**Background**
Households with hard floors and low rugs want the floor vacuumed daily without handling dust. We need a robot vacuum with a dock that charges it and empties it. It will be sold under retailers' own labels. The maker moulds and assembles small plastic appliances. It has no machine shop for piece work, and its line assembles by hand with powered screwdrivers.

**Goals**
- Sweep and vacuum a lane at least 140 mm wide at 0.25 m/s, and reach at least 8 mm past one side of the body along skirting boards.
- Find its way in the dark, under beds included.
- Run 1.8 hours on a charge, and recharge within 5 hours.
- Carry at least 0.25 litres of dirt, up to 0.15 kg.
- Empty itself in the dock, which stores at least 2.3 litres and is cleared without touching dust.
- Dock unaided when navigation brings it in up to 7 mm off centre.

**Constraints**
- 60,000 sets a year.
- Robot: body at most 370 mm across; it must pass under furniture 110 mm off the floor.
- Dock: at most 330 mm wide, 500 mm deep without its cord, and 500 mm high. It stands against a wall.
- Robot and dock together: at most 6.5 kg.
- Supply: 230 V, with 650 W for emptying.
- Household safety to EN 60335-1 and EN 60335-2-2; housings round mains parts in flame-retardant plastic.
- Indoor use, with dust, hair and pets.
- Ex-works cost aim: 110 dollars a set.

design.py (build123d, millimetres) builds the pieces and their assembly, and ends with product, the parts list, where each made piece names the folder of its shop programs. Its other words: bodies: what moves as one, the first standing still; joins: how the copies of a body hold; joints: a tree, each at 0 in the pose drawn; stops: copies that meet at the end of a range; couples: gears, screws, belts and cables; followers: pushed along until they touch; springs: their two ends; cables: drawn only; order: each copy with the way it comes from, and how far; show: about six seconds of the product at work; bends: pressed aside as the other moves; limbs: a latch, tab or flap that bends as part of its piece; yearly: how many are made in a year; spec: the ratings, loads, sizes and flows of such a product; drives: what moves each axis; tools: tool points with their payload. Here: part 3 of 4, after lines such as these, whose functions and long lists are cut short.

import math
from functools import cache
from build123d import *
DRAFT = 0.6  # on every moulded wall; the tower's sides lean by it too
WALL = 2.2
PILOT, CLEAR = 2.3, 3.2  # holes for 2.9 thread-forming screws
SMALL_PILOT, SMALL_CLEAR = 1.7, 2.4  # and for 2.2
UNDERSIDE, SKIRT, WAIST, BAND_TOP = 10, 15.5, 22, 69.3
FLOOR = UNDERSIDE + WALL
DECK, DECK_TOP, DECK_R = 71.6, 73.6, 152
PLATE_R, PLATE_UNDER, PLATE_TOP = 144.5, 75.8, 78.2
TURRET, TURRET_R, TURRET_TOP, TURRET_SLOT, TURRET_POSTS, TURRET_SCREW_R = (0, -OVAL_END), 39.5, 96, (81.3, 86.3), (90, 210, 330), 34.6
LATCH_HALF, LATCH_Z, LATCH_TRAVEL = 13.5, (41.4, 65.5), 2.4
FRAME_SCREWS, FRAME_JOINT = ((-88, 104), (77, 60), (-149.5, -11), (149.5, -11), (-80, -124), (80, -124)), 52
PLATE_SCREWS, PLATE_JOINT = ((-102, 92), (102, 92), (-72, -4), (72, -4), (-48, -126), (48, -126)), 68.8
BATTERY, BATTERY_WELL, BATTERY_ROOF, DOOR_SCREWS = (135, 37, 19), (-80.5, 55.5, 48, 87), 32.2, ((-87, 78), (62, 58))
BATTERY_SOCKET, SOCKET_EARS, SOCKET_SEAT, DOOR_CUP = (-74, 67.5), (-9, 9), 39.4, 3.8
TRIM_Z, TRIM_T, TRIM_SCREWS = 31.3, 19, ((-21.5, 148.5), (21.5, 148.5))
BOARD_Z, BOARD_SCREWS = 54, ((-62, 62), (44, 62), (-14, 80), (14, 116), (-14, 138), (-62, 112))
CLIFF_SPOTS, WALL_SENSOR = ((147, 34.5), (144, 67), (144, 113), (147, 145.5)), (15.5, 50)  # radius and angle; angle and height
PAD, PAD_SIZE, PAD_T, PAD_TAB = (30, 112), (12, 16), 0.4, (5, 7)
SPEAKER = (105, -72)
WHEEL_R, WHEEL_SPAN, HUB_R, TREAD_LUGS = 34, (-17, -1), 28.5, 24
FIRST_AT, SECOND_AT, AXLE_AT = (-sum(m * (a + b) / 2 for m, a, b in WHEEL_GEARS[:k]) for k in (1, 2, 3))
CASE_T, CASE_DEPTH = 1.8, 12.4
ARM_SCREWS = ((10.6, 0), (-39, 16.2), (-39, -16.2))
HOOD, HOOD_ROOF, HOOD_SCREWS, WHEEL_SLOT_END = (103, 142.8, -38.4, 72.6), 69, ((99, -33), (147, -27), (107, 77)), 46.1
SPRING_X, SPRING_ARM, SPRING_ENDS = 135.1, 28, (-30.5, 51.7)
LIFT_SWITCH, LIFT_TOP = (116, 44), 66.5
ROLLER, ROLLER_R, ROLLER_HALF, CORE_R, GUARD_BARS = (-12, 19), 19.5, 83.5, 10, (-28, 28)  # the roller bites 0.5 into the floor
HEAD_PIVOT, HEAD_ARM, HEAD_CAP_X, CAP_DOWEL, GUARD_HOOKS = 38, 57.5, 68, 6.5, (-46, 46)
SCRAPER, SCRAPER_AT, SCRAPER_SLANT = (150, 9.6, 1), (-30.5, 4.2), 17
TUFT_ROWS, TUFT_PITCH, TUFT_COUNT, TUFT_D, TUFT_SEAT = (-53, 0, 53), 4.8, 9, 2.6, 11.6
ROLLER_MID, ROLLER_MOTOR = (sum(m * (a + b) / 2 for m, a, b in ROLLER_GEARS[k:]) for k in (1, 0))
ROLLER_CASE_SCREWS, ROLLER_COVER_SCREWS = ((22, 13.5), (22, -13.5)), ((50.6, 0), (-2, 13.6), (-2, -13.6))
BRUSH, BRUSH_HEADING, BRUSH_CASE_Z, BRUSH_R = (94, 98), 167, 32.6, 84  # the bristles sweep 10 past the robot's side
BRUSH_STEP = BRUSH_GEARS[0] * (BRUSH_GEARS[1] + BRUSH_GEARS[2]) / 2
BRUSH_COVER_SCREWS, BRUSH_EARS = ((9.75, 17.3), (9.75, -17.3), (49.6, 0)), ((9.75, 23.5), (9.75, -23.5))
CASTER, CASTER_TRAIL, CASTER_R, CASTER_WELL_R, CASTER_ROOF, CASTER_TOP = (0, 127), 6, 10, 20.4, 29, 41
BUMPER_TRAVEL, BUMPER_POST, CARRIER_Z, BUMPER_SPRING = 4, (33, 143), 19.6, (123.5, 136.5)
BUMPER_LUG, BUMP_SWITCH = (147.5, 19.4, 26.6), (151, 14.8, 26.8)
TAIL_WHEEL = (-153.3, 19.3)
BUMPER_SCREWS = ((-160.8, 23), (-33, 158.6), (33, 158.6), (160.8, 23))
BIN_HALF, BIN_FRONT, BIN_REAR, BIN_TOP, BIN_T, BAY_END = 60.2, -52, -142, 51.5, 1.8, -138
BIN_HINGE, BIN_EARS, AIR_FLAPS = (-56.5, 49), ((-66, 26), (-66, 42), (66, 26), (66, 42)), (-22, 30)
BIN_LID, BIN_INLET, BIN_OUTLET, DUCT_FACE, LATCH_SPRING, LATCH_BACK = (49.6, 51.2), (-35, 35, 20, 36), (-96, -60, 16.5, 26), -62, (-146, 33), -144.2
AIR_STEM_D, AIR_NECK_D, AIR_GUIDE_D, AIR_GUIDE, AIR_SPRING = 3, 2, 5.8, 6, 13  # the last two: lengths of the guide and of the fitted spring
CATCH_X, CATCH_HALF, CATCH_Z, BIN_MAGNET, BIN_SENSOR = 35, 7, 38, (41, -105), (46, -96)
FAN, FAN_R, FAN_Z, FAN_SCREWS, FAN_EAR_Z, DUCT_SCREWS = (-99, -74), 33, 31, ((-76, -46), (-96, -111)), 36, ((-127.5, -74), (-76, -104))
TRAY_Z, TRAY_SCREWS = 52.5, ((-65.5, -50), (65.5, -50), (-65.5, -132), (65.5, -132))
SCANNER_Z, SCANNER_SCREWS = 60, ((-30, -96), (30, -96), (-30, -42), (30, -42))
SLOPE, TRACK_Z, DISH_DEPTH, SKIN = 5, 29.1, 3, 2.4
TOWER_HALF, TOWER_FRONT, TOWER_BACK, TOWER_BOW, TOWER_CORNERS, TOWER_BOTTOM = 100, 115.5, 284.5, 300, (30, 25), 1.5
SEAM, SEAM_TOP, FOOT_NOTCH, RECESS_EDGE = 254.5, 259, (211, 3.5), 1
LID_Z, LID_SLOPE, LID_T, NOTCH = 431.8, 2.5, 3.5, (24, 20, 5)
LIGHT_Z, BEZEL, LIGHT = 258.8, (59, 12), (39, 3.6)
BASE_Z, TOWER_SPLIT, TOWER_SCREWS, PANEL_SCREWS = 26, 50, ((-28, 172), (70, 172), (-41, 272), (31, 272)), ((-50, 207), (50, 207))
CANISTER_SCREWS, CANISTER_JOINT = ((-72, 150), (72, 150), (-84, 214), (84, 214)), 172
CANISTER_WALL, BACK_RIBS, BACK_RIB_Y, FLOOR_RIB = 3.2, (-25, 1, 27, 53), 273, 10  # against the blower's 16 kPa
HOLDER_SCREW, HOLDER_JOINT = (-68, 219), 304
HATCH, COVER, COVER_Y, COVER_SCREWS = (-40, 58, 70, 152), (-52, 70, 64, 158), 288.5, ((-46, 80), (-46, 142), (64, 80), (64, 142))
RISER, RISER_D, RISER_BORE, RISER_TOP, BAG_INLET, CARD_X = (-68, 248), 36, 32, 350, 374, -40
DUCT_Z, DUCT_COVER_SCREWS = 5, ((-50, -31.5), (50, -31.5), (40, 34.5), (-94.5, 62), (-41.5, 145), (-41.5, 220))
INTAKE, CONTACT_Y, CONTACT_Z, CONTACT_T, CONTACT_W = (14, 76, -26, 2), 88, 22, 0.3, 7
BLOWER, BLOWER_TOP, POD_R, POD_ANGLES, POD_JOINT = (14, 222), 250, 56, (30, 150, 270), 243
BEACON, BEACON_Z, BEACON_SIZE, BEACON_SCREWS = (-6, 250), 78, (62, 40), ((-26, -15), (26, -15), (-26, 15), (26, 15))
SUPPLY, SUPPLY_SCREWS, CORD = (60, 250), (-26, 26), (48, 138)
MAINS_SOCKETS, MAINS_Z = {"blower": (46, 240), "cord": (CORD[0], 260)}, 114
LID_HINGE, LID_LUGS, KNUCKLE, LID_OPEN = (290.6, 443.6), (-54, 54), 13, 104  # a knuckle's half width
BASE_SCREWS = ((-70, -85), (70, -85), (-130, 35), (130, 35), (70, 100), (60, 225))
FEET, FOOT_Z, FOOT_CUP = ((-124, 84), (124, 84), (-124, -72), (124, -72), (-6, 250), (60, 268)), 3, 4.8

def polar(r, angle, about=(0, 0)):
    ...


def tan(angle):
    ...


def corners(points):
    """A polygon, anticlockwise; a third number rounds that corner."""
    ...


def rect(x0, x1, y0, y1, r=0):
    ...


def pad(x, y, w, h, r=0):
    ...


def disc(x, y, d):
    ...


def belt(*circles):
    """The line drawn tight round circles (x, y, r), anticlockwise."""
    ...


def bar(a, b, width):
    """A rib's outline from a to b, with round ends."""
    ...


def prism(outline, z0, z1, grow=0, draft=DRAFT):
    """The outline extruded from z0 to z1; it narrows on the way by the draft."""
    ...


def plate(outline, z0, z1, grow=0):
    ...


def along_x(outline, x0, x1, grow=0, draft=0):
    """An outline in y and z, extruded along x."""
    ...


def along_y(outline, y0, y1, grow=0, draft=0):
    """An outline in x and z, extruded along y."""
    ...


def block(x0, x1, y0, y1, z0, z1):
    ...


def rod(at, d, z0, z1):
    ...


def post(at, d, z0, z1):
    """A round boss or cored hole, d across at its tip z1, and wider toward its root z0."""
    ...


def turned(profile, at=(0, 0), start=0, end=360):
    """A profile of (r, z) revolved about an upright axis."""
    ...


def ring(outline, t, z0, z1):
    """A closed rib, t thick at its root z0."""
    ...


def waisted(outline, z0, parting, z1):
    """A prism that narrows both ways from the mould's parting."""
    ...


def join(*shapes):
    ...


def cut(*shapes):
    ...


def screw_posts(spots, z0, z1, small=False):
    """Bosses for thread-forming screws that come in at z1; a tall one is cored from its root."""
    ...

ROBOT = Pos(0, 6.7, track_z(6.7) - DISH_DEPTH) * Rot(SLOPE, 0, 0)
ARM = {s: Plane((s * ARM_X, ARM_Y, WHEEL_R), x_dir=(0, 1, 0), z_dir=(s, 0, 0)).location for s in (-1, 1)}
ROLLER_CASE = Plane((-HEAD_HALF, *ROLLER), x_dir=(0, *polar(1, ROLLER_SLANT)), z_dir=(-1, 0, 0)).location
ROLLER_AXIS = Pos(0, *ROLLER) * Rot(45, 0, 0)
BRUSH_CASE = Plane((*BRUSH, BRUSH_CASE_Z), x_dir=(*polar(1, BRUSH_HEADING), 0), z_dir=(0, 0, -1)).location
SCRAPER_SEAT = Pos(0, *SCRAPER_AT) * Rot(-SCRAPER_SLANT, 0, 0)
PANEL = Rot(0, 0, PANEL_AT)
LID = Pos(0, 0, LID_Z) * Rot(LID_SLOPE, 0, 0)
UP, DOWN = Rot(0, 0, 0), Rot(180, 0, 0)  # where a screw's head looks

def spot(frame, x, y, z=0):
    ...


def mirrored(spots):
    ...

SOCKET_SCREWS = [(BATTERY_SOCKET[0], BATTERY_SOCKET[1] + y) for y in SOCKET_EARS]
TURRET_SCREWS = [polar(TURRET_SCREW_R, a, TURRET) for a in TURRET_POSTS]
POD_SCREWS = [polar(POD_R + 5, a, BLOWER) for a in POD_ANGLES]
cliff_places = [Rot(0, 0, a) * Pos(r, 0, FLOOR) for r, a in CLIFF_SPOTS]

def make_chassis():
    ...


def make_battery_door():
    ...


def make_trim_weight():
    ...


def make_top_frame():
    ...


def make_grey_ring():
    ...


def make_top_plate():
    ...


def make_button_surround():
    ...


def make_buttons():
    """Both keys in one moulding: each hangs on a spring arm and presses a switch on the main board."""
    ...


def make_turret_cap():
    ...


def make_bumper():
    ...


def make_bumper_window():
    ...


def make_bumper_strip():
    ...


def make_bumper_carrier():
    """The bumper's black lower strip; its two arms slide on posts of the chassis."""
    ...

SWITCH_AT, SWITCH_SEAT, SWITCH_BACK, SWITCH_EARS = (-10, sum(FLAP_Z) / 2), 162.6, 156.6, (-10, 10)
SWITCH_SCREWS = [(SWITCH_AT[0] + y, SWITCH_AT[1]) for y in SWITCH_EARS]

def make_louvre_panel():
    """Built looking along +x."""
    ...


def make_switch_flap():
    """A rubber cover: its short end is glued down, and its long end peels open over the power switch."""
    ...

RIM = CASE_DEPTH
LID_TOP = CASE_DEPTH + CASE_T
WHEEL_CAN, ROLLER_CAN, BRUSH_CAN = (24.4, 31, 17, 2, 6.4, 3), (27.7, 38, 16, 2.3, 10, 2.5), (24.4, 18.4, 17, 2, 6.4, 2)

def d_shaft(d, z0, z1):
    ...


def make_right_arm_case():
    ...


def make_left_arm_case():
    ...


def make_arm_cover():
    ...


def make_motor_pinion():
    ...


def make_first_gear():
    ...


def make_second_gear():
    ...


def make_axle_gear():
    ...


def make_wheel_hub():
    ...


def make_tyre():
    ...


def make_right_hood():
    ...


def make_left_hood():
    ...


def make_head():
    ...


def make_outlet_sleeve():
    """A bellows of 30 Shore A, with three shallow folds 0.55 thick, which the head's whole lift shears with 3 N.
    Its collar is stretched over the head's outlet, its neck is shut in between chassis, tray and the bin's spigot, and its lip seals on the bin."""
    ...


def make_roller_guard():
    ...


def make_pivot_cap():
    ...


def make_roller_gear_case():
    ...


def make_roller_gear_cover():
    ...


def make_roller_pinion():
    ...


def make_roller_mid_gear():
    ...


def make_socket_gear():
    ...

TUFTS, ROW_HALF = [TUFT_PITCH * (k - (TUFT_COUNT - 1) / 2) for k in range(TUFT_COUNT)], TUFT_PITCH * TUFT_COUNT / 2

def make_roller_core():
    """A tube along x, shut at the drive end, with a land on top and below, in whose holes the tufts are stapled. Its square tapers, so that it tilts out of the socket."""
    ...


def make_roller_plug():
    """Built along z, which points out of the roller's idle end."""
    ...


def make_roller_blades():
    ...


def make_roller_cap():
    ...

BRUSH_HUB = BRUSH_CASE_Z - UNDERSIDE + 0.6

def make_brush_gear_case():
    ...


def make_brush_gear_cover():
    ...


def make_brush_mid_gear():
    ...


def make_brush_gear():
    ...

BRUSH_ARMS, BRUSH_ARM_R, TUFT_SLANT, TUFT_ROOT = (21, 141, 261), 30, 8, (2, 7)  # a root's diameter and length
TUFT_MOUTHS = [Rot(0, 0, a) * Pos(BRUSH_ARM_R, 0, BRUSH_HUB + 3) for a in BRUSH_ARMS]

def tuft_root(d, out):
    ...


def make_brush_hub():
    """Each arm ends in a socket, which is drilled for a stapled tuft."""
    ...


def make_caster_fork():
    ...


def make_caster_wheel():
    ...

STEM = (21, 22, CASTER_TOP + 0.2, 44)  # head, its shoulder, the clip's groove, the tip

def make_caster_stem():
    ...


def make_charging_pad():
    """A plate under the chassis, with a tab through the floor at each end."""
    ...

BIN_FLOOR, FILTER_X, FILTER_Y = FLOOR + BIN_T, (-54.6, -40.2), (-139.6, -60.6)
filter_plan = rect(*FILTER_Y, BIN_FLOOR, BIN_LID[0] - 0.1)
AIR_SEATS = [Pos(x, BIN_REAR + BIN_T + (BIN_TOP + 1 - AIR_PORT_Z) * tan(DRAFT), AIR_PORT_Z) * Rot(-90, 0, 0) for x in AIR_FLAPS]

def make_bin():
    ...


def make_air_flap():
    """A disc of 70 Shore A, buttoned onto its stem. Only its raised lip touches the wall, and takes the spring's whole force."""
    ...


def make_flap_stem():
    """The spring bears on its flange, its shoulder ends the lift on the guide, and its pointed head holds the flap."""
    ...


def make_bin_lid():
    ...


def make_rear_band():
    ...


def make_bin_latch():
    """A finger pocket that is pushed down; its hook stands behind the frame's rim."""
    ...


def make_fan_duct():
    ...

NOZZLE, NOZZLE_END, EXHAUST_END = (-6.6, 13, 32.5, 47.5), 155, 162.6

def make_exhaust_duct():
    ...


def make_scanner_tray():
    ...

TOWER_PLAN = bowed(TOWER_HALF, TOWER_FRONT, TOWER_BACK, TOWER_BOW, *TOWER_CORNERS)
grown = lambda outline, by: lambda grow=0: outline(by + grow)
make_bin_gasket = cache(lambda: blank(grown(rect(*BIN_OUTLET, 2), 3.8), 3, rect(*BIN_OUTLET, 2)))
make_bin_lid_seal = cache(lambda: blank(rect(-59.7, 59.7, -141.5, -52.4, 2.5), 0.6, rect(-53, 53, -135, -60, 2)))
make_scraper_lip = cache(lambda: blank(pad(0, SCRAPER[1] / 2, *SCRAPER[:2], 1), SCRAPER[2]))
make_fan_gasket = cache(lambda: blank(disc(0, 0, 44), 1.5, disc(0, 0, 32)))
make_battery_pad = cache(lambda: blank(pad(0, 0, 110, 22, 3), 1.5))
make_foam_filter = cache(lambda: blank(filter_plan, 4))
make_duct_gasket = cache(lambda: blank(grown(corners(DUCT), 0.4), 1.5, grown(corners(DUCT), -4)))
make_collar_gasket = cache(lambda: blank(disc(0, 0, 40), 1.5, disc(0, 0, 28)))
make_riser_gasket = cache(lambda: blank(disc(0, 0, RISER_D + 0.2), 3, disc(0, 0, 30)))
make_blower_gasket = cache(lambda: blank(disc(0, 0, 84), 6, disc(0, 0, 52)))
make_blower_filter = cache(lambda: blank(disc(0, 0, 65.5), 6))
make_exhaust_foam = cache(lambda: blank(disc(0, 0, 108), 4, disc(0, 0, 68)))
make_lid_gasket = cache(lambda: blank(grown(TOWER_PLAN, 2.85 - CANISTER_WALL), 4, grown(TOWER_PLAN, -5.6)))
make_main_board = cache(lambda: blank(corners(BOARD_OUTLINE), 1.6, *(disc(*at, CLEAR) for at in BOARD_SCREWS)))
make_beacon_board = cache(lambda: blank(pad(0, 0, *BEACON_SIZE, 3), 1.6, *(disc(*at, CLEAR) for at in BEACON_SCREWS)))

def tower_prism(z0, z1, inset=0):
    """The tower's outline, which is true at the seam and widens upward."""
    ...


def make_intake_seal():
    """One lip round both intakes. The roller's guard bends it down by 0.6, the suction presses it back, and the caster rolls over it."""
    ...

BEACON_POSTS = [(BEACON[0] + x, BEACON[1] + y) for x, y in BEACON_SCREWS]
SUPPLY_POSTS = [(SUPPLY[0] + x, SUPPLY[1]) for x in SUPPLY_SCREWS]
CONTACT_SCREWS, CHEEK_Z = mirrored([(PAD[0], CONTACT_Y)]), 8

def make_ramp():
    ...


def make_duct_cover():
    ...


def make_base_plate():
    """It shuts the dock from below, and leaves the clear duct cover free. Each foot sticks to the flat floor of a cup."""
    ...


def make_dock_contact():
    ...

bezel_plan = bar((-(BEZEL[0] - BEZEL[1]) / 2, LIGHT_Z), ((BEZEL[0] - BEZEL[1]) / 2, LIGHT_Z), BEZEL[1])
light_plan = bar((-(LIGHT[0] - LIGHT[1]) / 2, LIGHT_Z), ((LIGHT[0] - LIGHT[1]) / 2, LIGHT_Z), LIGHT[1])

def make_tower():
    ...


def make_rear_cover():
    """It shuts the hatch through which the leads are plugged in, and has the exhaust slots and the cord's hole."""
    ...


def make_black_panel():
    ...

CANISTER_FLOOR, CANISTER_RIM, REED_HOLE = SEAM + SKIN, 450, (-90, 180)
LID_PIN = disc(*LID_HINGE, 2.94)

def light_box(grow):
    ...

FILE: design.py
@cache
def make_canister():
    y, z = LID_HINGE
    with BuildPart() as canister:
        # wall, the groove at the seam, and the spigot that enters the tower
        join(tower_prism(SEAM_TOP, CANISTER_RIM), tower_prism(SEAM, SEAM_TOP, 1), ring(grown(TOWER_PLAN, -SKIN - 0.2), 1.8, SEAM, SEAM - 6))
        cut((tower_prism(CANISTER_FLOOR, CANISTER_RIM + 1, CANISTER_WALL) - light_box(2)), LID * block(-120, 120, 100, 300, 0, 30))
        # finger notch under the lid, and the seat of the light's bezel
        top = LID_Z + TOWER_FRONT * tan(LID_SLOPE)
        cut(along_y(corners([(-NOTCH[1], top - NOTCH[2], 2), (NOTCH[1], top - NOTCH[2], 2), (NOTCH[0] + 0.8, top + 1), (-NOTCH[0] - 0.8, top + 1)]), 100, 122))
        cut(light_box(0) & tower_prism(SEAM - 13, 280, SKIN), along_y(bezel_plan, 100, 125, 0.15), prism(pad(0, 110, BEZEL[0] + 0.5, 30), SEAM - 7, LIGHT_Z))
        # ribs up the flat back and across the floor, which also keep the bag off them
        ribs = [prism(bar((x, BACK_RIB_Y), (x, 290), 4.1), CANISTER_FLOOR, 431, draft=0.5) for x in BACK_RIBS]
        beams = [((x, 261 if x in BACK_RIBS[1:-1] else 100), (x, BACK_RIB_Y)) for x in BACK_RIBS] + [((-110, 170), (110, 170)), ((BACK_RIBS[0], 261), (110, 261))]
        join(*((rib - light_box(1)) & tower_prism(SEAM + 1, CANISTER_RIM, 2) for rib in ribs + [prism(bar(a, b, 1.8), CANISTER_FLOOR, CANISTER_FLOOR + FLOOR_RIB) for a, b in beams]))
        # cups for its screws, bosses for the pod and the bag holder, the blower's grille with the filter's ring, and the riser's hole
        join(*(post(at, 10.6, SEAM, CANISTER_JOINT) for at in CANISTER_SCREWS), ring(disc(*BLOWER, 68), 1.7, CANISTER_FLOOR, CANISTER_FLOOR + 11))
        screw_posts(POD_SCREWS, SEAM, POD_JOINT)
        screw_posts([HOLDER_SCREW], CANISTER_FLOOR, HOLDER_JOINT)
        cut(*(post(at, 7, 260, CANISTER_JOINT + 2) + rod(at, CLEAR, CANISTER_JOINT - 1, CANISTER_JOINT + 3) for at in CANISTER_SCREWS), rod(RISER, RISER_D + 4, 250, 260), rod(REED_HOLE, 6, 250, 260))
        cut(*(rod(polar(r, k * 360 / n, BLOWER), 8, 250, 260) for r, n in ((0, 1), (10.5, 6), (20.5, 12)) for k in range(n)))
        cut(*(Pos(*BLOWER) * Rot(0, 0, a) * prism(pad(33, 0, 8, 26), CANISTER_FLOOR + 12, CANISTER_FLOOR + 6) for a in range(0, 360, 90)))
        # hinge lugs
        lug = corners([(TOWER_BACK, z - 10), (y + 3.5, z - 2, 3), (y + 3.5, z + 3.4, 3), (y - 3.5, z + 3.4, 3), (y - 3.5, z), (TOWER_BACK, z)])
        join(*(along_x(lug, x + s * (KNUCKLE + 0.2), x + s * (KNUCKLE + 3.2)) for x in LID_LUGS for s in (-1, 1)))
        cut(along_x(LID_PIN, -75, 75))
    return canister.part


LID_GROW, LID_RIB = (440 - SEAM) * tan(DRAFT), 6.5
LID_MAGNET = (-88, 189)  # over one end of the reed switch
LID_AXIS = spot(LID.inverse(), 0, *LID_HINGE)[1:]
LID_HEEL = polar(5.5, -21, LID_AXIS)


@cache
def make_lid():
    """Built flat, with its edge's underside at z = 0."""
    y, z = LID_AXIS
    with BuildPart() as lid:
        join(prism(TOWER_PLAN, 0, LID_T, LID_GROW))
        fillet(lid.edges().group_by(Axis.Z)[-1], 1.2)
        # a rim that carries the gasket and backs the canister's walls, a grid of ribs against the blower's 16 kPa, the magnet's boss, and knuckles with a heel that stops the lid
        cut(plate(TOWER_PLAN, -1, LID_T - SKIN, -3))
        under, inside = LID_T - SKIN, plate(TOWER_PLAN, -LID_RIB, LID_T, -3.2)
        ribs = [pad(x, 200, 1.4, 190) for x in range(-65, 66, 26)] + [pad(0, v, 210, 1.4) for v in range(143, 260, 29)]
        join(ring(grown(TOWER_PLAN, -2.05), 1.8, under, -LID_RIB), *(prism(rib, under, 0.2 - LID_RIB) & inside for rib in ribs), post(LID_MAGNET, 12.8, under, -LID_RIB))
        cut(rod(LID_MAGNET, 10.1, -9, 3 - LID_RIB), post(LID_MAGNET, 9, -9, under))
        neck = corners([(TOWER_BACK, 0.2), (y, 0.2), (y, z + 3.3), (TOWER_BACK + 3, LID_T - 0.1, 2), (TOWER_BACK, LID_T - 0.1)])
        join(*(along_x(side, x - KNUCKLE, x + KNUCKLE) for side in (belt((y, z, 3.4), (*LID_HEEL, 1.2)), neck) for x in LID_LUGS))
        cut(along_x(disc(y, z, 3.15), -70, 70))
    return lid.part


@cache
def make_light_bezel():
    with BuildPart() as bezel:
        join(along_y(bezel_plan, 100, 125) & tower_prism(240, 280, 0.5) - tower_prism(240, 280, SKIN + 0.1))
        join(along_y(rect(-31, 31, LIGHT_Z - 6, LIGHT_Z + 7, 1), 100, 125) & tower_prism(240, 280, SKIN) - tower_prism(240, 280, SKIN + 1.4))
        cut(along_y(light_plan, 100, 125, 0.05))
    return bezel.part


@cache
def make_light_guide():
    with BuildPart() as guide:
        join(along_y(light_plan, TOWER_FRONT + 5, 100, -0.02, DRAFT) & tower_prism(240, 280, 1))
        join(along_y(disc(0, LIGHT_Z, 5.6), TOWER_FRONT + 4.6, TOWER_FRONT + 9.6, draft=1))  # the lamp's socket
        cut(along_y(disc(0, LIGHT_Z, 3.16), TOWER_FRONT + 9.7, TOWER_FRONT + 5.2, draft=DRAFT))
    return guide.part


POD_STEP, POD_BOTTOM = 206, 155


@cache
def make_blower_pod():
    r, top = POD_R, POD_JOINT
    with BuildPart() as pod:
        join(turned([(0, POD_BOTTOM), (36.6, POD_BOTTOM, 3), (37.2, POD_STEP), (r - 0.4, POD_STEP, 2), (r, top), (r - 2, top), (r - 2.4, POD_STEP + 2, 0.6), (35.2, POD_STEP + 2, 2), (34.6, POD_BOTTOM + 2, 1), (0, POD_BOTTOM + 2)], BLOWER))
        join(*(plate(bar(at, polar(r + 1, a, BLOWER), 8), top - 2.4, top) - rod(BLOWER, 2 * r - 2, 0, 300) for at, a in zip(POD_SCREWS, POD_ANGLES)))
        cut(*(rod(at, CLEAR, 230, 250) for at in POD_SCREWS), *(rod(polar(45.5, a, BLOWER), 11, 200, 212) for a in range(0, 360, 20)), rod(polar(27, 0, BLOWER), 9, 150, 160))
    return pod.part


@cache
def make_blower_mount():
    z = POD_BOTTOM + 2
    with BuildPart() as mount:
        join(turned([(8, z), (21, z), (21, z + 2.5), (34.5, z + 2.5), (34.7, z + 16), (30.4, z + 16), (30.2, z + 5), (8, z + 5)], BLOWER))
        cut(rod(polar(26, 0, BLOWER), 7, 150, 165))
    return mount.part


@cache
def make_riser():
    with BuildPart() as riser:
        with BuildSketch():
            Circle(RISER_D / 2)
            Circle(RISER_BORE / 2, mode=Mode.SUBTRACT)
        extrude(amount=RISER_TOP - BASE_Z)
    return riser.part


CARD, CARD_SLOT = (60, 76, 2), 3.05  # the card squeezes its gasket to 1
BAG_SWITCH = (CARD_X, RISER[1] - 18.5, BAG_INLET - CARD[1] / 2 - 1)


@cache
def make_bag_holder():
    (x, y), z, half = RISER, BAG_INLET, CARD[0] / 2
    with BuildPart() as holder:
        join(turned([(0, RISER_TOP - 16), (20, RISER_TOP - 16), (20.5, z), (20.2, z + 19.5, 5), (0, z + 19.5)], RISER), along_x(disc(y, z, 32), x, CARD_X - 1))
        # the plate and the two rails that take the bag's card, and the ledge that it stands on
        rail = [(-2.4, half + 2.4), (CARD_SLOT + 2.2, half + 2.4), (CARD_SLOT + 2.2, half - 4), (CARD_SLOT, half - 4), (CARD_SLOT, half + 0.2), (0, half + 0.2)]
        rails = corners([(CARD_X + u, y - v) for u, v in rail] + [(CARD_X + u, y + v) for u, v in rail[::-1]])
        join(waisted(rails, z - CARD[1] / 2 - 3, z, z + 30), along_x(rect(y - 10, y + 10, z - CARD[1] / 2 - 2, z - CARD[1] / 2), CARD_X - 1, CARD_X + CARD_SLOT))
        # the cup for the one screw that holds it down on the riser, and the seat of the switch under the card
        (u, v), (_, sy, sz) = HOLDER_SCREW, BAG_SWITCH
        join(post(HOLDER_SCREW, 10, z, HOLDER_JOINT), prism(bar((u, v + 4.5), (x, y - 19.6), 2.6), z, RISER_TOP - 14))
        join(prism(rect(CARD_X - 1.9, CARD_X + 0.05, sy - 7, sy + 7), sz, sz - 8.5), along_x(rect(sy - 6.4, sy + 6.4, sz - 8.4, sz - 6.45), CARD_X - 1, CARD_X + 5, draft=DRAFT))
        cut(post(HOLDER_SCREW, 6.6, z + 1, HOLDER_JOINT + 2), rod(HOLDER_SCREW, CLEAR, HOLDER_JOINT - 1, z))
        # the socket, whose shoulder squeezes the riser's gasket to 2, and the elbow
        cut(post(RISER, RISER_D + 0.4, RISER_TOP - 17, RISER_TOP + 2), turned([(0, RISER_TOP - 1), (16.7, RISER_TOP - 1), (16.2, z + 17, 3), (0, z + 17)], RISER), along_x(disc(y, z, 28), CARD_X + 1, x, draft=DRAFT))
    return holder.part


# ---------------------------------------------------------------- springs
SPRINGS = {  # wire, outside, active coils, free length, fitted length, ends
    "Suspension spring": (0.9, 7, 50, 57.5, SPRING_ENDS[1] - SPRING_ENDS[0], "hooks"),  # 7.4 N at the tyre, of the 9 that it carries, and 6 N at 9 of drop
    "Bumper spring": (0.4, 6, 7, 17, BUMPER_SPRING[1] - BUMPER_SPRING[0], "closed"),
    "Latch spring": (0.5, 6, 6, 14.5, LATCH_Z[0] + LATCH_TRAVEL - LATCH_SPRING[1], "closed"),
    "Flap spring": (0.4, 5.2, 15, 18.5, AIR_SPRING, "closed"),  # 0.86 N on the shut flap
}


def coil(name):
    wire, outer, _, _, fitted, _ = SPRINGS[name]
    with BuildPart() as spring:
        with BuildSketch():
            Circle(outer / 2)
            Circle(outer / 2 - wire, mode=Mode.SUBTRACT)
        extrude(amount=fitted)
    return spring.part


make_suspension_spring, make_bumper_spring, make_latch_spring, make_flap_spring = (cache(lambda name=name: coil(name)) for name in SPRINGS)


# ---------------------------------------------------------------- bought parts, to their catalogue sizes
def solid_of(*added, less=()):
    with BuildPart() as part:
        join(*added)
        if less:
            cut(*less)
    return part.part


@cache
def screw(d, length, head, high, point):
    body = turned([(0, -length), (d / 2 - point * 0.5, -length), (d / 2, point - length), (d / 2, 0), (head / 2, 0), (head / 2, high * 0.55), (head * 0.32, high), (0, high)])
    return solid_of(body, less=[plate(pad(0, 0, *size), high * 0.45, high) for size in ((d, d / 4), (d / 4, d))])


@cache
def dowel(d, length):
    return solid_of(turned([(0, 0), (d / 2 - 0.2, 0), (d / 2, 0.2), (d / 2, length - 0.2), (d / 2 - 0.2, length), (0, length)]))


@cache
def tube(bore, d, length):
    return solid_of(rod((0, 0), d, 0, length), less=[rod((0, 0), bore, 0, length)])


@cache
def motor(d, length, pitch, shaft, boss, thread, encoder=False, tabs=False):
    can = turned([(0, -length), (d / 2, -length, 0.6), (d / 2, 0, 0.8), (boss / 2, 0), (boss / 2, 1.5), (0, 1.5)])
    tail = [plate(belt((0, 0, 11), (-9, 0, 7)), -length - 1.6, -length), block(-15.5, -10.5, -5, 5, -length - 5.6, -length - 1)] if encoder else [block(-1, 1, s * 8.7, s * 9.3, -length - 3, -length) for s in (-1, 1) if tabs]
    return solid_of(can, *tail, less=[rod((0, 0), shaft + 0.06, -length - 3, 3), *(rod((0, s * pitch / 2), thread, -4, 0) for s in (-1, 1))])


@cache
def rotor(length, shaft, tip, encoder=False):
    tail = [rod((0, 0), 14, -length - 4.4, -length - 1.8), rod((0, 0), shaft, -length - 2, 0)] if encoder else [rod((0, 0), 4, -length - 1, -length - 0.1)]
    return solid_of(rod((0, 0), shaft, -length - 0.5, 2), rod((0, 0), 3.6, 1.6, 2.6), d_shaft(shaft, 2, tip), *tail)


def impeller(at, d, z0, z1, count):
    return [rod(at, d, z1 - 1, z1), *(plate(bar(polar(d * 0.2, a, at), polar(d / 2 - 1, a + 50, at), 1), z0, z1 - 0.5) for a in range(0, 360, 360 // count))]


@cache
def make_fan():
    z = FAN_Z
    scroll = turned([(0, z), (23, z), (24, z + 1.5), (FAN_R, z + 1.5, 4), (FAN_R, z + 19, 4), (18, z + 19), (18, z + 22), (0, z + 22)], FAN)
    ears = [plate(bar(at, [(a + b * 0.2) / 1.2 for a, b in zip(at, FAN)], 7), FAN_EAR_Z, FAN_EAR_Z + 2) for at in FAN_SCREWS]
    room = [rod(FAN, 2 * FAN_R - 5, z + 3.5, z + 17), rod(FAN, 28, z - 1, z + 5), PANEL * along_x(rect(*NOZZLE, 2), 125, 160, -1.3), rod(FAN, 3.06, z, z + 30)]
    return solid_of(scroll, *ears, PANEL * along_x(rect(*NOZZLE, 2), 121, NOZZLE_END), plate(pad(FAN[0] + 14, FAN[1] + 14, 8, 10), z + 18, z + 25), less=room + [rod(at, CLEAR, z, z + 9) for at in FAN_SCREWS])


@cache
def make_fan_rotor():
    return solid_of(*impeller(FAN, 50, FAN_Z + 5, FAN_Z + 16.8, 9), rod(FAN, 3, FAN_Z + 14, FAN_Z + 25), rod(FAN, 24, FAN_Z + 22.2, FAN_Z + 29))


@cache
def make_scanner():
    z = SCANNER_Z
    ears = [plate(bar(at, [(a + b * 0.4) / 1.4 for a, b in zip(at, TURRET)], 6.4), z, z + 1.6) for at in SCANNER_SCREWS]
    return solid_of(plate(belt((*TURRET, 33), (0, -27, 13)), z - 2.5, DECK - 0.8), rod(TURRET, 62, z, 73), *ears, less=[rod(TURRET, 25.1, 63, 75), *(rod(at, SMALL_CLEAR, 50, 70) for at in SCANNER_SCREWS)])


@cache
def make_scanner_head():
    eyes = [along_y(disc(x, sum(TURRET_SLOT) / 2, d), TURRET[1] + 22, 0) for x, d in ((-9, 5), (8, 8))]
    return solid_of(turned([(0, 63.1), (12.5, 63.1), (12.5, 73.2), (29, 73.2), (29, 91, 3), (0, 91)], TURRET), less=eyes)


BATTERY_AT, BLADES = (sum(BATTERY_WELL[:2]) / 2, sum(BATTERY_WELL[2:]) / 2), (-3.8, 0, 3.8)
SOCKET_TOP = SOCKET_SEAT - BATTERY_ROOF
make_battery = cache(lambda: solid_of(along_x(rect(-BATTERY[1] / 2, BATTERY[1] / 2, 0, BATTERY[2], 8), -BATTERY[0] / 2, BATTERY[0] / 2),
                                      less=[plate(pad(BATTERY_SOCKET[0] - BATTERY_AT[0] + x, 0, 3, 0.8), BATTERY[2] - 5, BATTERY[2]) for x in BLADES]))
make_battery_socket = cache(lambda: solid_of(plate(pad(0, 0, 11.9, 5.9, 1), 0, WALL), plate(pad(0, 0, 14, 9, 1), WALL, SOCKET_TOP), *(plate(pad(x, 0, 2.6, 0.6), -5.5, 0) for x in BLADES),
                                             plate(bar(*((0, y) for y in SOCKET_EARS), 5.6), SOCKET_TOP, SOCKET_TOP + 1.2), less=[rod((0, y), SMALL_CLEAR, 0, 10) for y in SOCKET_EARS]))
make_floor_sensor = cache(lambda: solid_of(plate(pad(0, 0, 6, 14, 1), -2, 0), plate(pad(0, 0, 8, 17, 0.5), 0, 7), less=[rod((0, y), 3.4, -2, -1) for y in (-3.5, 3.5)]))
make_speaker = cache(lambda: solid_of(turned([(0, 1.5), (12, 0.6), (12, 0), (14.15, 0), (14.15, 3), (8, 4.5), (8, 7), (0, 7)])))
make_power_switch = cache(lambda: solid_of(block(-6, 0, -6, 6, -3.4, 3.4), block(0, 2.2, -3.4, -0.4, -1.5, 1.5), block(-6.8, -6, -12.6, 12.6, -2.6, 2.6), less=[along_x(disc(y, 0, SMALL_CLEAR), -8, -5) for y in SWITCH_EARS]))
LEVER_PIVOT, LEVER_SWING, LEVER_PRESSED = (-5.45, -1.2), 17, 15
make_microswitch = cache(lambda: solid_of(block(-6.4, 6.4, -6.5, 0, 0, 5.8), less=[rod(LEVER_PIVOT, 1.26, 0.97, 4.83), block(-5.65, -4.85, -1.2, 1, 0.97, 4.83)]))
make_switch_lever = cache(lambda: solid_of(plate(corners([(-5.6, -1), (-5.3, -1), (-5.3, 0.6), (7, 4), (7, 4.3), (-5.6, 0.85)]), 1, 4.8), rod(LEVER_PIVOT, 1.2, 1, 4.8)))
make_bristle_strip = cache(lambda: solid_of(*(rod((x, 0), TUFT_D, -3.2, 1) for x in TUFTS), along_x(corners([(-1.35, 0.8), (1.35, 0.8), (2, 7.8), (-2, 7.8)]), -ROW_HALF, ROW_HALF)))
make_tuft = cache(lambda: solid_of(Plane.YZ * Solid.make_loft([Pos(0, 0, 0.4) * pad(0, 0.1, 2.3, 2.3, 0.9)(), Pos(0, 0, BRUSH_R - BRUSH_ARM_R) * pad(0, BRUSH_CASE_Z - BRUSH_HUB - 3.6, 7, 0.9, 0.3)()], ruled=True),
                                   tuft_root(TUFT_ROOT[0] + 0.06, 1)))
make_clip = cache(lambda: solid_of(rod((0, 0), 7, 0, 0.6), less=[rod((0, 0), 3.2, 0, 1), block(0, 4, -1.35, 1.35, 0, 1)]))
make_foot = cache(lambda: solid_of(turned([(0, -3), (4.2, -3), (5, 0), (0, 0)])))
make_lamp = cache(lambda: solid_of(turned([(0, 0), (1.9, 0), (1.9, 1), (1.5, 1), (1.5, 5.1, 1.4), (0, 5.1)]), block(-1.5, 1.5, -0.25, 0.25, -4, 0)))
make_reed_switch = cache(lambda: solid_of(block(0, 5, -11.5, 11.5, -7, 7)))
grommet = lambda bore, hole, d: solid_of(turned([(bore / 2, -1.5), (d / 2, -1.5), (d / 2, 0), (hole / 2, 0), (hole / 2, SKIN), (d / 2, SKIN), (d / 2, SKIN + 1.5), (bore / 2, SKIN + 1.5)]))
make_cord_grip = cache(lambda: solid_of(turned([(3.1, -7), (5.4, -7), (6.6, -3.1), (6.6, -2.6), (5.95, -2.6), (5.95, 0), (7.5, 0), (7.5, 2), (4.5, 14), (3.1, 14)])))
make_plug = cache(lambda: solid_of(turned([(0, 0), (4.5, 0), (7, 16), (18, 26), (18, 44), (0, 44)]), *(rod((x, 0), 4.8, 44, 63) for x in (-9.5, 9.5))))


@cache
def make_pleated_filter():
    pleats = [plate(corners([(x, y - 1.7), (x + s * 8, y), (x, y + 1.7)][::s]), 17, 45) for x, s, first in ((FILTER_X[0] - 0.1, 1, -134), (FILTER_X[0] + 10.1, -1, -131)) for y in range(first, -65, 6)]
    return solid_of(along_x(filter_plan, FILTER_X[0], FILTER_X[0] + 10), less=pleats)


@cache
def make_mesh_screen():
    x = FILTER_X[1] - 0.1
    return solid_of(along_x(filter_plan, x - 1.3, x), less=[along_x(pad(y, 31, 20, 27, 2), x - 1, x) for y in (-123, -100, -77)])


@cache
def make_blower():
    z = BLOWER_TOP
    shell = turned([(0, z - 88), (31, z - 88), (31, z - 36), (52, z - 36, 3), (52, z - 6, 4), (42, z), (0, z)], BLOWER)
    vents = [Pos(*BLOWER) * Rot(0, 0, a) * block(0, 35, -7, 7, z - 52, z - 39) for a in range(0, 360, 90)]
    return solid_of(shell, less=[rod(BLOWER, 98, z - 26, z - 8), rod(BLOWER, 36, z - 9, z + 1), rod(BLOWER, 8.06, z - 90, z), rod(BLOWER, 44, z - 52, z - 20), *vents])


make_blower_rotor = cache(lambda: solid_of(*(Plane((0, 0, BLOWER_TOP - 17)).location * part for part in impeller(BLOWER, 90, -6, 6, 9)), rod(BLOWER, 8, BLOWER_TOP - 88, BLOWER_TOP - 11), rod(BLOWER, 30, BLOWER_TOP - 51.9, BLOWER_TOP - 30)))


@cache
def make_power_module():
    """Two keyed sockets on its top take the plugs of cord and blower."""
    top, spots = MAINS_Z - BASE_Z - 10, [(x - SUPPLY[0], y - SUPPLY[1]) for x, y in MAINS_SOCKETS.values()]
    mouths = [plate(corners([(x - 4.5, y - 3), (x + 4.5, y - 3), (x + 4.5, y + 1.5), (x + 3, y + 3), (x - 4.5, y + 3)]), top - 1, top) for x, y in spots]
    return solid_of(plate(pad(0, 3, 40, 38, 3), 0, 70), plate(pad(0, 0, 60, 10, 4), 0, 2), *(plate(pad(*at, 11.6, 9, 1), 69, top) for at in spots), less=mouths + [rod((x, 0), CLEAR, -1, 3) for x in SUPPLY_SCREWS])


@cache
def make_dust_bag():
    y, z = RISER[1], BAG_INLET
    sack = lambda inset: (part := plate(rect(CARD_X + 7, 92, 128, BACK_RIB_Y - 3, 32), 269 + inset, 424 - inset, -inset)).fillet(16 - inset, [e for e in part.edges() if e.bounding_box().size.Z < 1])
    card = along_x(pad(y, z, *CARD[:2], 3), CARD_X + 1, CARD_X + 1 + CARD[2])
    return solid_of(sack(0), card, along_x(disc(y, z, 36), CARD_X + 2, CARD_X + 26), less=[sack(0.6), along_x(disc(y, z, 28), CARD_X - 1, CARD_X + 4), along_x(disc(y, z, 34.8), CARD_X + 3.1, CARD_X + 30)])


# It hangs by its top edge behind the card's hole, and shuts it when the air stops
make_bag_flap = cache(lambda: solid_of(rod((0, 0), 31, 0, 0.8)))


# ---------------------------------------------------------------- assembly
SIDES = (-1, 1)
TO_FRONT, TO_BACK = Rot(-90, 0, 0), Rot(90, 0, 0)  # turn z to +y, to -y
TO_RIGHT, TO_LEFT = Rot(0, 90, 0), Rot(0, -90, 0)
ARMS = [ROBOT * ARM[s] for s in SIDES]
ROLLER_BOX, BRUSH_BOX, ROLL = ROBOT * ROLLER_CASE, ROBOT * BRUSH_CASE, ROBOT * ROLLER_AXIS
CAP_X = ROLLER_HALF + 2.1
LIFT_SWITCHES = [ROBOT * Plane((s * LIFT_SWITCH[0] - 2.9, LIFT_SWITCH[1], LIFT_TOP - 6.4), x_dir=(0, 0, -1), z_dir=(1, 0, 0)).location for s in SIDES]
BUMP_SWITCHES = [ROBOT * Plane((s * BUMP_SWITCH[0] - 2.9, *BUMP_SWITCH[1:]), x_dir=(0, 0, -1), z_dir=(1, 0, 0)).location for s in SIDES]
CARD_SWITCH, PRESSED = Pos(*BAG_SWITCH) * Plane.YZ.location, Pos(*LEVER_PIVOT) * Rot(0, 0, -LEVER_PRESSED) * Pos(*LEVER_PIVOT).inverse()
CORD_AT = (CORD[0], COVER_Y + SKIN, CORD[1])
REED_AT = (-TOWER_HALF + CANISTER_WALL - (421 - SEAM) * tan(DRAFT), 180, 421)
PLUG_AT = (22, 329, 18)


def places(frame, spots, z, look=UP):
    return [frame * Pos(*at, z) * look for at in spots]


if __name__ == "__main__":
    (big, long), (small, slim) = (screw(2.9, length, 5.5, 2.4, 2.3) for length in (9.5, 25)), (screw(2.2, length, 4.2, 1.83, 1.76) for length in (6.5, 9.5))
    m2, m2_5, m3 = screw(2, 4, 4, 1.6, 0.3), screw(2.5, 5, 5, 2.1, 0.3), screw(3, 5, 5.6, 2.4, 0.3)  # with a locking patch
    ROOM = Location()
    assembly = Compound(children=[
        ROOM * make_ramp(),  # Ramp-1
        ROOM * make_duct_cover(),  # Duct cover-1
        Pos(0, 0, DUCT_Z) * make_duct_gasket(),  # Duct gasket-1
        *[at * small for at in places(ROOM, DUCT_COVER_SCREWS, DUCT_Z - 2, DOWN)],  # Duct cover screw
        ROOM * make_base_plate(),  # Base plate-1
        *[at * small for at in places(ROOM, BASE_SCREWS, DUCT_Z - 1.8, DOWN)],  # Base screw
        *[at * make_foot() for at in places(ROOM, FEET, FOOT_Z)],  # Foot
        ROBOT * make_intake_seal(),  # Intake seal-1
        *[at * make_dock_contact() for at in places(ROOM, CONTACT_SCREWS, CONTACT_Z)],  # Dock contact
        *[at * small for at in places(ROOM, CONTACT_SCREWS, CONTACT_Z - CONTACT_T, DOWN)],  # Contact screw
        Pos(*BEACON, BEACON_Z) * make_beacon_board(),  # Beacon board-1
        *[at * big for at in places(ROOM, BEACON_POSTS, BEACON_Z + 1.6)],  # Beacon screw
        Pos(*SUPPLY, BASE_Z + 10) * make_power_module(),  # Power module-1
        *[at * big for at in places(ROOM, SUPPLY_POSTS, BASE_Z + 12)],  # Module screw
        Pos(*RISER, BASE_Z) * make_riser(),  # Riser-1
        ROOM * make_tower(),  # Tower-1
        *[at * big for at in places(ROOM, TOWER_SCREWS, BASE_Z - SKIN, DOWN)],  # Tower screw
        ROOM * make_black_panel(),  # Black panel-1
        *[at * big for at in places(ROOM, PANEL_SCREWS, 44, DOWN)],  # Panel screw
        ROOM * make_rear_cover(),  # Rear cover-1
        *[Pos(x, COVER_Y + SKIN, z) * TO_FRONT * slim for x, z in COVER_SCREWS],  # Cover screw
        Pos(*CORD_AT) * TO_FRONT * make_cord_grip(),  # Cord grip-1
        Pos(*PLUG_AT) * TO_LEFT * Rot(0, 0, 90) * make_plug(),  # Mains plug-1
        ROOM * make_canister(),  # Canister-1
        *[at * big for at in places(ROOM, CANISTER_SCREWS, CANISTER_JOINT + 2)],  # Canister screw
        ROOM * make_light_bezel(),  # Light bezel-1
        ROOM * make_light_guide(),  # Light guide-1
        Pos(0, TOWER_FRONT + 10.6, LIGHT_Z) * TO_BACK * make_lamp(),  # Status lamp-1
        Pos(*BLOWER, SEAM - 6) * make_blower_gasket(),  # Blower gasket-1
        ROOM * make_blower(),  # Blower-1
        ROOM * make_blower_rotor(),  # Blower rotor-1
        ROOM * make_blower_mount(),  # Blower mount-1
        Pos(*BLOWER, POD_STEP + 2) * make_exhaust_foam(),  # Exhaust foam-1
        ROOM * make_blower_pod(),  # Blower pod-1
        *[at * big for at in places(ROOM, POD_SCREWS, POD_JOINT - 2.4, DOWN)],  # Pod screw
        Pos(*BLOWER, CANISTER_FLOOR) * make_blower_filter(),  # Blower filter-1
        Pos(*RISER, SEAM) * grommet(RISER_D - 1, RISER_D + 4, 46),  # Riser grommet-1
        Pos(*REED_HOLE, SEAM) * grommet(2.4, 6, 9),  # Lead grommet-1
        ROOM * make_bag_holder(),  # Bag holder-1
        Pos(*RISER, RISER_TOP - 1) * make_riser_gasket(),  # Riser gasket-1
        Pos(*HOLDER_SCREW, HOLDER_JOINT + 2) * big,  # Holder screw-1
        Pos(CARD_X, RISER[1], BAG_INLET) * TO_RIGHT * make_collar_gasket(),  # Collar gasket-1
        ROOM * make_dust_bag(),  # Dust bag-1
        Pos(CARD_X + 3.1, RISER[1], BAG_INLET) * TO_RIGHT * make_bag_flap(),  # Bag flap-1
        Pos(*REED_AT) * Rot(0, -DRAFT, 0) * make_reed_switch(),  # Lid sensor-1
        LID * make_lid(),  # Lid-1
        LID * Pos(0, 0, -LID_RIB - 4) * make_lid_gasket(),  # Lid gasket-1
        LID * Pos(*LID_MAGNET, -LID_RIB) * dowel(10, 3),  # Lid magnet-1
        *[Pos(x - 16, *LID_HINGE) * TO_RIGHT * dowel(3, 32) for x in LID_LUGS],  # Lid pin
        ROBOT * make_chassis(),  # Chassis-1
        *[at * make_charging_pad() for at in places(ROBOT, mirrored([PAD]), UNDERSIDE - PAD_T)],  # Charging pad
        *[ROBOT * at * make_floor_sensor() for at in cliff_places],  # Cliff sensor
        ROBOT * Rot(0, 0, WALL_SENSOR[0]) * Pos(158.3, 0, WALL_SENSOR[1] + 3) * TO_LEFT * make_floor_sensor(),  # Wall sensor-1
        ROBOT * Pos(*SPEAKER, FLOOR) * make_speaker(),  # Speaker-1
        ROBOT * Pos(*BATTERY_AT, BATTERY_ROOF - 1.5) * make_battery_pad(),  # Battery pad-1
        ROBOT * Pos(*BATTERY_AT, FLOOR) * make_battery(),  # Battery-1

        ROBOT * Pos(*BATTERY_SOCKET, BATTERY_ROOF) * make_battery_socket(),  # Battery socket-1
        *[at * small for at in places(ROBOT, SOCKET_SCREWS, SOCKET_SEAT + 1.2)],  # Socket screw
        ROBOT * make_battery_door(),  # Battery door-1
        *[at * small for at in places(ROBOT, DOOR_SCREWS, UNDERSIDE + DOOR_CUP - 1.8, DOWN)],  # Door screw
        ROBOT * Pos(0, 0, TRIM_Z) * make_trim_weight(),  # Trim weight-1
        *[at * long for at in places(ROBOT, TRIM_SCREWS, TRIM_Z + TRIM_T)],  # Trim screw
        ROBOT * Pos(*CASTER) * make_caster_fork(),  # Caster fork-1
        ROBOT * Pos(*CASTER) * make_caster_stem(),  # Caster stem-1
        ROBOT * Pos(*CASTER, STEM[2] + 0.02) * make_clip(),  # Caster clip-1
        ROBOT * Pos(0, CASTER[1] - CASTER_TRAIL, CASTER_R) * TO_RIGHT * make_caster_wheel(),  # Caster wheel-1
        ROBOT * Pos(-9, CASTER[1] - CASTER_TRAIL, CASTER_R) * TO_RIGHT * dowel(2, 18),  # Caster axle-1
        ARMS[0] * make_left_arm_case(),  # Left arm case-1
        ARMS[1] * make_right_arm_case(),  # Right arm case-1
        *[arm * make_arm_cover() for arm in ARMS],  # Arm cover
        *[at * small for arm in ARMS for at in places(arm, ARM_SCREWS, LID_TOP)],  # Arm screw
        *[arm * motor(*WHEEL_CAN, True) for arm in ARMS],  # Wheel motor
        *[arm * rotor(WHEEL_CAN[1], 2, 7.3, True) for arm in ARMS],  # Wheel rotor
        *[at * m3 for arm in ARMS for at in places(arm, ((0, -8.5), (0, 8.5)), CASE_T)],  # Wheel motor screw
        *[at * make_motor_pinion() for at in (*ARMS, BRUSH_BOX * Pos(2 * BRUSH_STEP, 0))],  # Motor pinion
        *[at * dowel(2, 14) for arm in ARMS for at in places(arm, ((FIRST_AT, 0), (SECOND_AT, 0)), 0.1)],  # Gear pin
        *[arm * Pos(FIRST_AT, 0) * make_first_gear() for arm in ARMS],  # First gear
        *[arm * Pos(SECOND_AT, 0) * make_second_gear() for arm in ARMS],  # Second gear
        *[arm * Pos(AXLE_AT, 0) * make_axle_gear() for arm in ARMS],  # Axle gear
        *[arm * Pos(AXLE_AT, 0, -4) * tube(11, 16, 5) for arm in ARMS],  # Wheel bearing outer
        *[arm * Pos(AXLE_AT, 0, -4) * tube(8, 10.6, 5) for arm in ARMS],  # Wheel bearing inner
        *[arm * Pos(AXLE_AT, 0) * make_wheel_hub() for arm in ARMS],  # Wheel hub
        *[arm * Pos(AXLE_AT, 0) * make_tyre() for arm in ARMS],  # Tyre
        *[arm * Pos(AXLE_AT, 0, -14) * DOWN * big for arm in ARMS],  # Wheel screw
        ROBOT * make_left_hood(),  # Left hood-1
        ROBOT * make_right_hood(),  # Right hood-1
        *[at * big for at in places(ROBOT, mirrored(HOOD_SCREWS), WHEEL_R + 2)],  # Hood screw
        *[ROBOT * Pos(s * SPRING_X, SPRING_ENDS[0], WHEEL_R + SPRING_ARM) * TO_FRONT * make_suspension_spring() for s in SIDES],  # Suspension spring
        *[at * make_microswitch() for at in (*LIFT_SWITCHES, *BUMP_SWITCHES, CARD_SWITCH)],  # Microswitch
        *[at * make_switch_lever() for at in (*LIFT_SWITCHES, *BUMP_SWITCHES, CARD_SWITCH * PRESSED)],  # Switch lever
        ROBOT * make_head(),  # Cleaning head-1
        ROBOT * make_outlet_sleeve(),  # Outlet sleeve-1
        ROBOT * make_roller_guard(),  # Roller guard-1
        ROBOT * SCRAPER_SEAT * Pos(0, 0, -SCRAPER[2]) * make_scraper_lip(),  # Scraper lip-1
        ROLLER_BOX * make_roller_gear_case(),  # Roller gear case-1
        *[at * small for at in places(ROLLER_BOX, ROLLER_CASE_SCREWS, CASE_T)],  # Head screw
        ROLLER_BOX * make_roller_gear_cover(),  # Roller gear cover-1
        *[at * small for at in places(ROLLER_BOX, ROLLER_COVER_SCREWS, LID_TOP)],  # Roller cover screw
        ROLLER_BOX * Pos(ROLLER_MOTOR, 0) * motor(*ROLLER_CAN, tabs=True),  # Roller motor-1
        ROLLER_BOX * Pos(ROLLER_MOTOR, 0) * rotor(ROLLER_CAN[1], 2.3, 12),  # Roller rotor-1
        *[at * m2_5 for at in places(ROLLER_BOX, ((ROLLER_MOTOR, -8), (ROLLER_MOTOR, 8)), CASE_T)],  # Motor screw
        ROLLER_BOX * Pos(ROLLER_MOTOR, 0) * make_roller_pinion(),  # Roller pinion-1
        ROLLER_BOX * Pos(ROLLER_MID, 0, 0.1) * dowel(2, 14),  # Gear pin-5
        ROLLER_BOX * Pos(ROLLER_MID, 0) * make_roller_mid_gear(),  # Roller mid gear-1
        ROLLER_BOX * make_socket_gear(),  # Socket gear-1
        ROLLER_BOX * Pos(0, 0, -4) * tube(13.3, 19, 5),  # Socket bearing outer-1
        ROLLER_BOX * Pos(0, 0, -4) * tube(10, 12.9, 5),  # Socket bearing inner-1
        ROLL * make_roller_core(),  # Roller core-1
        ROLL * make_roller_blades(),  # Roller blades-1
        *[ROLL * Rot(a, 0, 0) * Pos(x, 0, TUFT_SEAT) * make_bristle_strip() for a in (0, 180) for x in TUFT_ROWS],  # Bristle strip
        ROLL * Pos(ROLLER_HALF - 1.6, 0) * TO_RIGHT * make_roller_plug(),  # Roller plug-1
        ROLL * Pos(CAP_X, 0) * TO_RIGHT * tube(4, 5.6, 4),  # Cap bearing inner-1
        ROLL * Pos(CAP_X, 0) * TO_RIGHT * tube(6, 9, 4),  # Cap bearing outer-1
        ROLL * Pos(CAP_X, 0) * TO_RIGHT * make_roller_cap(),  # Roller cap-1
        *[ROBOT * Pos(s * HEAD_CAP_X, HEAD_PIVOT, ROLLER[1] + 2.3) * Rot(0, 0, 90 - 90 * s) * make_pivot_cap() for s in SIDES],  # Pivot cap
        *[at * big for at in places(ROBOT, mirrored([(HEAD_CAP_X, HEAD_PIVOT)]), ROLLER[1] + 4.3)],  # Pivot screw
        BRUSH_BOX * make_brush_gear_case(),  # Brush gear case-1
        BRUSH_BOX * make_brush_gear_cover(),  # Brush gear cover-1
        *[at * small for at in places(BRUSH_BOX, BRUSH_COVER_SCREWS, LID_TOP)],  # Brush cover screw
        BRUSH_BOX * Pos(2 * BRUSH_STEP, 0) * motor(*BRUSH_CAN),  # Brush motor-1
        BRUSH_BOX * Pos(2 * BRUSH_STEP, 0) * rotor(BRUSH_CAN[1], 2, 7.3),  # Brush rotor-1
        *[at * m2 for at in places(BRUSH_BOX, ((2 * BRUSH_STEP, -8.5), (2 * BRUSH_STEP, 8.5)), CASE_T)],  # Brush motor screw
        BRUSH_BOX * Pos(BRUSH_STEP, 0, 0.1) * dowel(2, 14),  # Gear pin-6
        BRUSH_BOX * Pos(BRUSH_STEP, 0) * make_brush_mid_gear(),  # Brush mid gear-1
        BRUSH_BOX * make_brush_gear(),  # Brush gear-1
        *[at * big for at in places(BRUSH_BOX, BRUSH_EARS, RIM - 2, DOWN)],  # Brush drive screw
        BRUSH_BOX * make_brush_hub(),  # Brush hub-1
        *[BRUSH_BOX * at * make_tuft() for at in TUFT_MOUTHS],  # Bristle tuft
        BRUSH_BOX * Pos(0, 0, BRUSH_HUB + 2.2) * slim,  # Brush screw-1
        ROBOT * make_fan_duct(),  # Fan duct-1
        *[at * small for at in places(ROBOT, DUCT_SCREWS, FAN_Z - 1)],  # Fan duct screw
        ROBOT * Pos(DUCT_FACE, 0) * Plane.YZ.location * make_bin_gasket(),  # Bin gasket-1
        ROBOT * Pos(*FAN, FAN_Z - 1) * make_fan_gasket(),  # Fan gasket-1
        ROBOT * make_fan(),  # Fan-1
        ROBOT * make_fan_rotor(),  # Fan rotor-1
        *[at * big for at in places(ROBOT, FAN_SCREWS, FAN_EAR_Z + 2)],  # Fan screw
        ROBOT * PANEL * make_exhaust_duct(),  # Exhaust duct-1
        ROBOT * make_scanner_tray(),  # Scanner tray-1
        *[at * big for at in places(ROBOT, TRAY_SCREWS, TRAY_Z + 2)],  # Tray screw
        ROBOT * Pos(*BIN_SENSOR, TRAY_Z + 2) * TO_LEFT * make_reed_switch(),  # Bin sensor-1
        ROBOT * make_scanner(),  # Scanner-1
        ROBOT * make_scanner_head(),  # Scanner head-1
        *[at * small for at in places(ROBOT, SCANNER_SCREWS, SCANNER_Z + 1.6)],  # Scanner screw
        ROBOT * Pos(0, 0, BOARD_Z) * make_main_board(),  # Main board-1
        *[at * big for at in places(ROBOT, BOARD_SCREWS, BOARD_Z + 1.6)],  # Board screw
        ROBOT * make_bumper(),  # Bumper-1
        ROBOT * make_bumper_window(),  # Bumper window-1
        ROBOT * make_bumper_strip(),  # Bumper strip-1
        ROBOT * make_bumper_carrier(),  # Bumper carrier-1
        *[at * slim for at in places(ROBOT, BUMPER_SCREWS, CARRIER_Z, DOWN)],  # Bumper screw
        *[at * make_bumper_spring() for at in places(ROBOT, mirrored([(BUMPER_POST[0], BUMPER_SPRING[0])]), (CARRIER_Z + WAIST) / 2, TO_FRONT)],  # Bumper spring
        *[at * tube(3.2, 9, 0.8) for at in places(ROBOT, mirrored([BUMPER_POST]), WAIST + 0.15)],  # Guide washer
        *[at * big for at in places(ROBOT, mirrored([BUMPER_POST]), WAIST + 0.95)],  # Guide screw
        ROBOT * make_top_frame(),  # Top frame-1
        *[at * big for at in places(ROBOT, FRAME_SCREWS, FRAME_JOINT - 2, DOWN)],  # Frame screw
        ROBOT * PANEL * make_louvre_panel(),  # Louvre panel-1
        ROBOT * PANEL * make_switch_flap(),  # Switch flap-1
        ROBOT * PANEL * Pos(SWITCH_SEAT, *SWITCH_AT) * make_power_switch(),  # Power switch-1
        *[ROBOT * PANEL * Pos(SWITCH_BACK - 0.8, *at) * TO_LEFT * small for at in SWITCH_SCREWS],  # Switch screw
        ROBOT * make_grey_ring(),  # Grey ring-1
        ROBOT * make_top_plate(),  # Top plate-1
        *[at * small for at in places(ROBOT, PLATE_SCREWS, PLATE_JOINT - 1.8, DOWN)],  # Plate screw
        ROBOT * make_button_surround(),  # Button surround-1
        ROBOT * make_buttons(),  # Buttons-1
        ROBOT * make_turret_cap(),  # Turret cap-1
        *[at * slim for at in places(ROBOT, TURRET_SCREWS, PLATE_UNDER, DOWN)],  # Turret screw
        ROBOT * make_bin(),  # Bin-1
        *[ROBOT * at * Rot(DRAFT, 0, 0) * make_air_flap() for at in AIR_SEATS],  # Air flap
        *[ROBOT * at * make_flap_stem() for at in AIR_SEATS],  # Flap stem
        *[ROBOT * at * Pos(0, 0, -AIR_GUIDE - AIR_SPRING) * make_flap_spring() for at in AIR_SEATS],  # Flap spring
        ROBOT * make_pleated_filter(),  # Pleated filter-1
        ROBOT * Pos(FILTER_X[0] + 9.5, 0) * Plane.YZ.location * make_foam_filter(),  # Foam filter-1
        ROBOT * make_mesh_screen(),  # Mesh screen-1
        ROBOT * make_bin_lid(),  # Bin lid-1
        ROBOT * Pos(*BIN_MAGNET, BIN_LID[0] - 3.9) * dowel(10, 3),  # Bin magnet-1
        ROBOT * Pos(0, 0, BIN_LID[1]) * make_bin_lid_seal(),  # Bin lid seal-1
        *[ROBOT * Pos(s * (BIN_HALF - 4.1) - 4, *BIN_HINGE) * TO_RIGHT * dowel(2, 8) for s in SIDES],  # Bin lid pin
        ROBOT * make_rear_band(),  # Rear band-1
        *[ROBOT * Pos(x, BIN_REAR + 2.2 - (BIN_TOP - z - 2) * tan(DRAFT), z) * TO_FRONT * small for x, z in BIN_EARS],  # Band screw
        ROBOT * Pos(0, *TAIL_WHEEL) * TO_RIGHT * make_caster_wheel(),  # Tail wheel-1
        ROBOT * Pos(-9, *TAIL_WHEEL) * TO_RIGHT * dowel(2, 18),  # Tail axle-1
        ROBOT * make_bin_latch(),  # Bin latch-1
        ROBOT * Pos(0, *LATCH_SPRING) * make_latch_spring(),  # Latch spring-1
    ])


# ---------------------------------------------------------------- product
WHITE, BLACK, GREY = "white plastic", "black plastic", "grey plastic"
ACETAL, NYLON = ("acetal (POM)", WHITE), ("PA6", "#e6dfc8 plastic")
MADE = {
    ("ABS", WHITE): ["Lid", "Light bezel", "Bag holder", "Riser", "Top frame", "Top plate", "Turret cap", "Buttons", "Button surround", "Bumper", "Louvre panel"],
    ("ABS V0", WHITE): ["Ramp", "Tower", "Canister", "Rear cover"],
    ("PP V0", BLACK): ["Blower pod"],
    ("ABS", "#c4c4c4 plastic"): ["Grey ring"],
    ("ABS", BLACK): ["Chassis", "Battery door", "Bumper carrier", "Rear band", "Bin latch", "Left hood", "Right hood", "Cleaning head", "Roller guard", "Roller core", "Fan duct", "Scanner tray", "Pivot cap", "Base plate"],
    ("ABS", GREY): ["Wheel hub", "Roller gear cover", "Roller cap", "Roller plug"],
    ("PA6", GREY): ["Left arm case", "Right arm case", "Brush gear case", "Brush gear cover"],
    ("ABS", "clear"): ["Bin"],
    ("PC", "clear"): ["Duct cover", "Bin lid"],
    ("PC", GREY): ["Light guide"],
    ("PC", "#141214 plastic"): ["Bumper window"],
    ("PC V0", "#141214 plastic"): ["Black panel"],
    ACETAL: ["Arm cover", "Roller gear case", "Motor pinion", "Second gear", "Roller pinion", "Socket gear", "Brush gear", "Caster wheel", "Flap stem"],
    NYLON: ["First gear", "Axle gear", "Roller mid gear", "Brush mid gear"],
    ("PA6", BLACK): ["Caster fork", "Brush hub"],
    ("TPE", "black rubber"): ["Tyre", "Exhaust duct"],
    ("TPE", "#d8601e rubber"): ["Roller blades"],
    ("rubber EPDM", "#f4f4f4 rubber"): ["Switch flap"],
    ("rubber EPDM", "#3c3c3c rubber"): ["Bumper strip", "Blower mount", "Air flap", "Scraper lip", "Intake seal", "Bin lid seal"],
    ("silicone", "#3c3c3c rubber"): ["Outlet sleeve"],
    ("foam", "dark grey foam"): ["Bin gasket", "Fan gasket", "Battery pad", "Foam filter", "Duct gasket", "Collar gasket", "Riser gasket", "Lid gasket", "Blower gasket", "Blower filter", "Exhaust foam"],
    ("phosphor bronze", "nickel"): ["Dock contact"],
    ("brass C260", "nickel"): ["Charging pad"],
    ("cold-heading steel C10C", "zinc steel"): ["Caster stem"],
    ("sintered steel", "steel"): ["Trim weight"],
    ("spring steel", "steel"): list(SPRINGS),
    ("FR4", "green"): ["Main board", "Beacon board"],
}
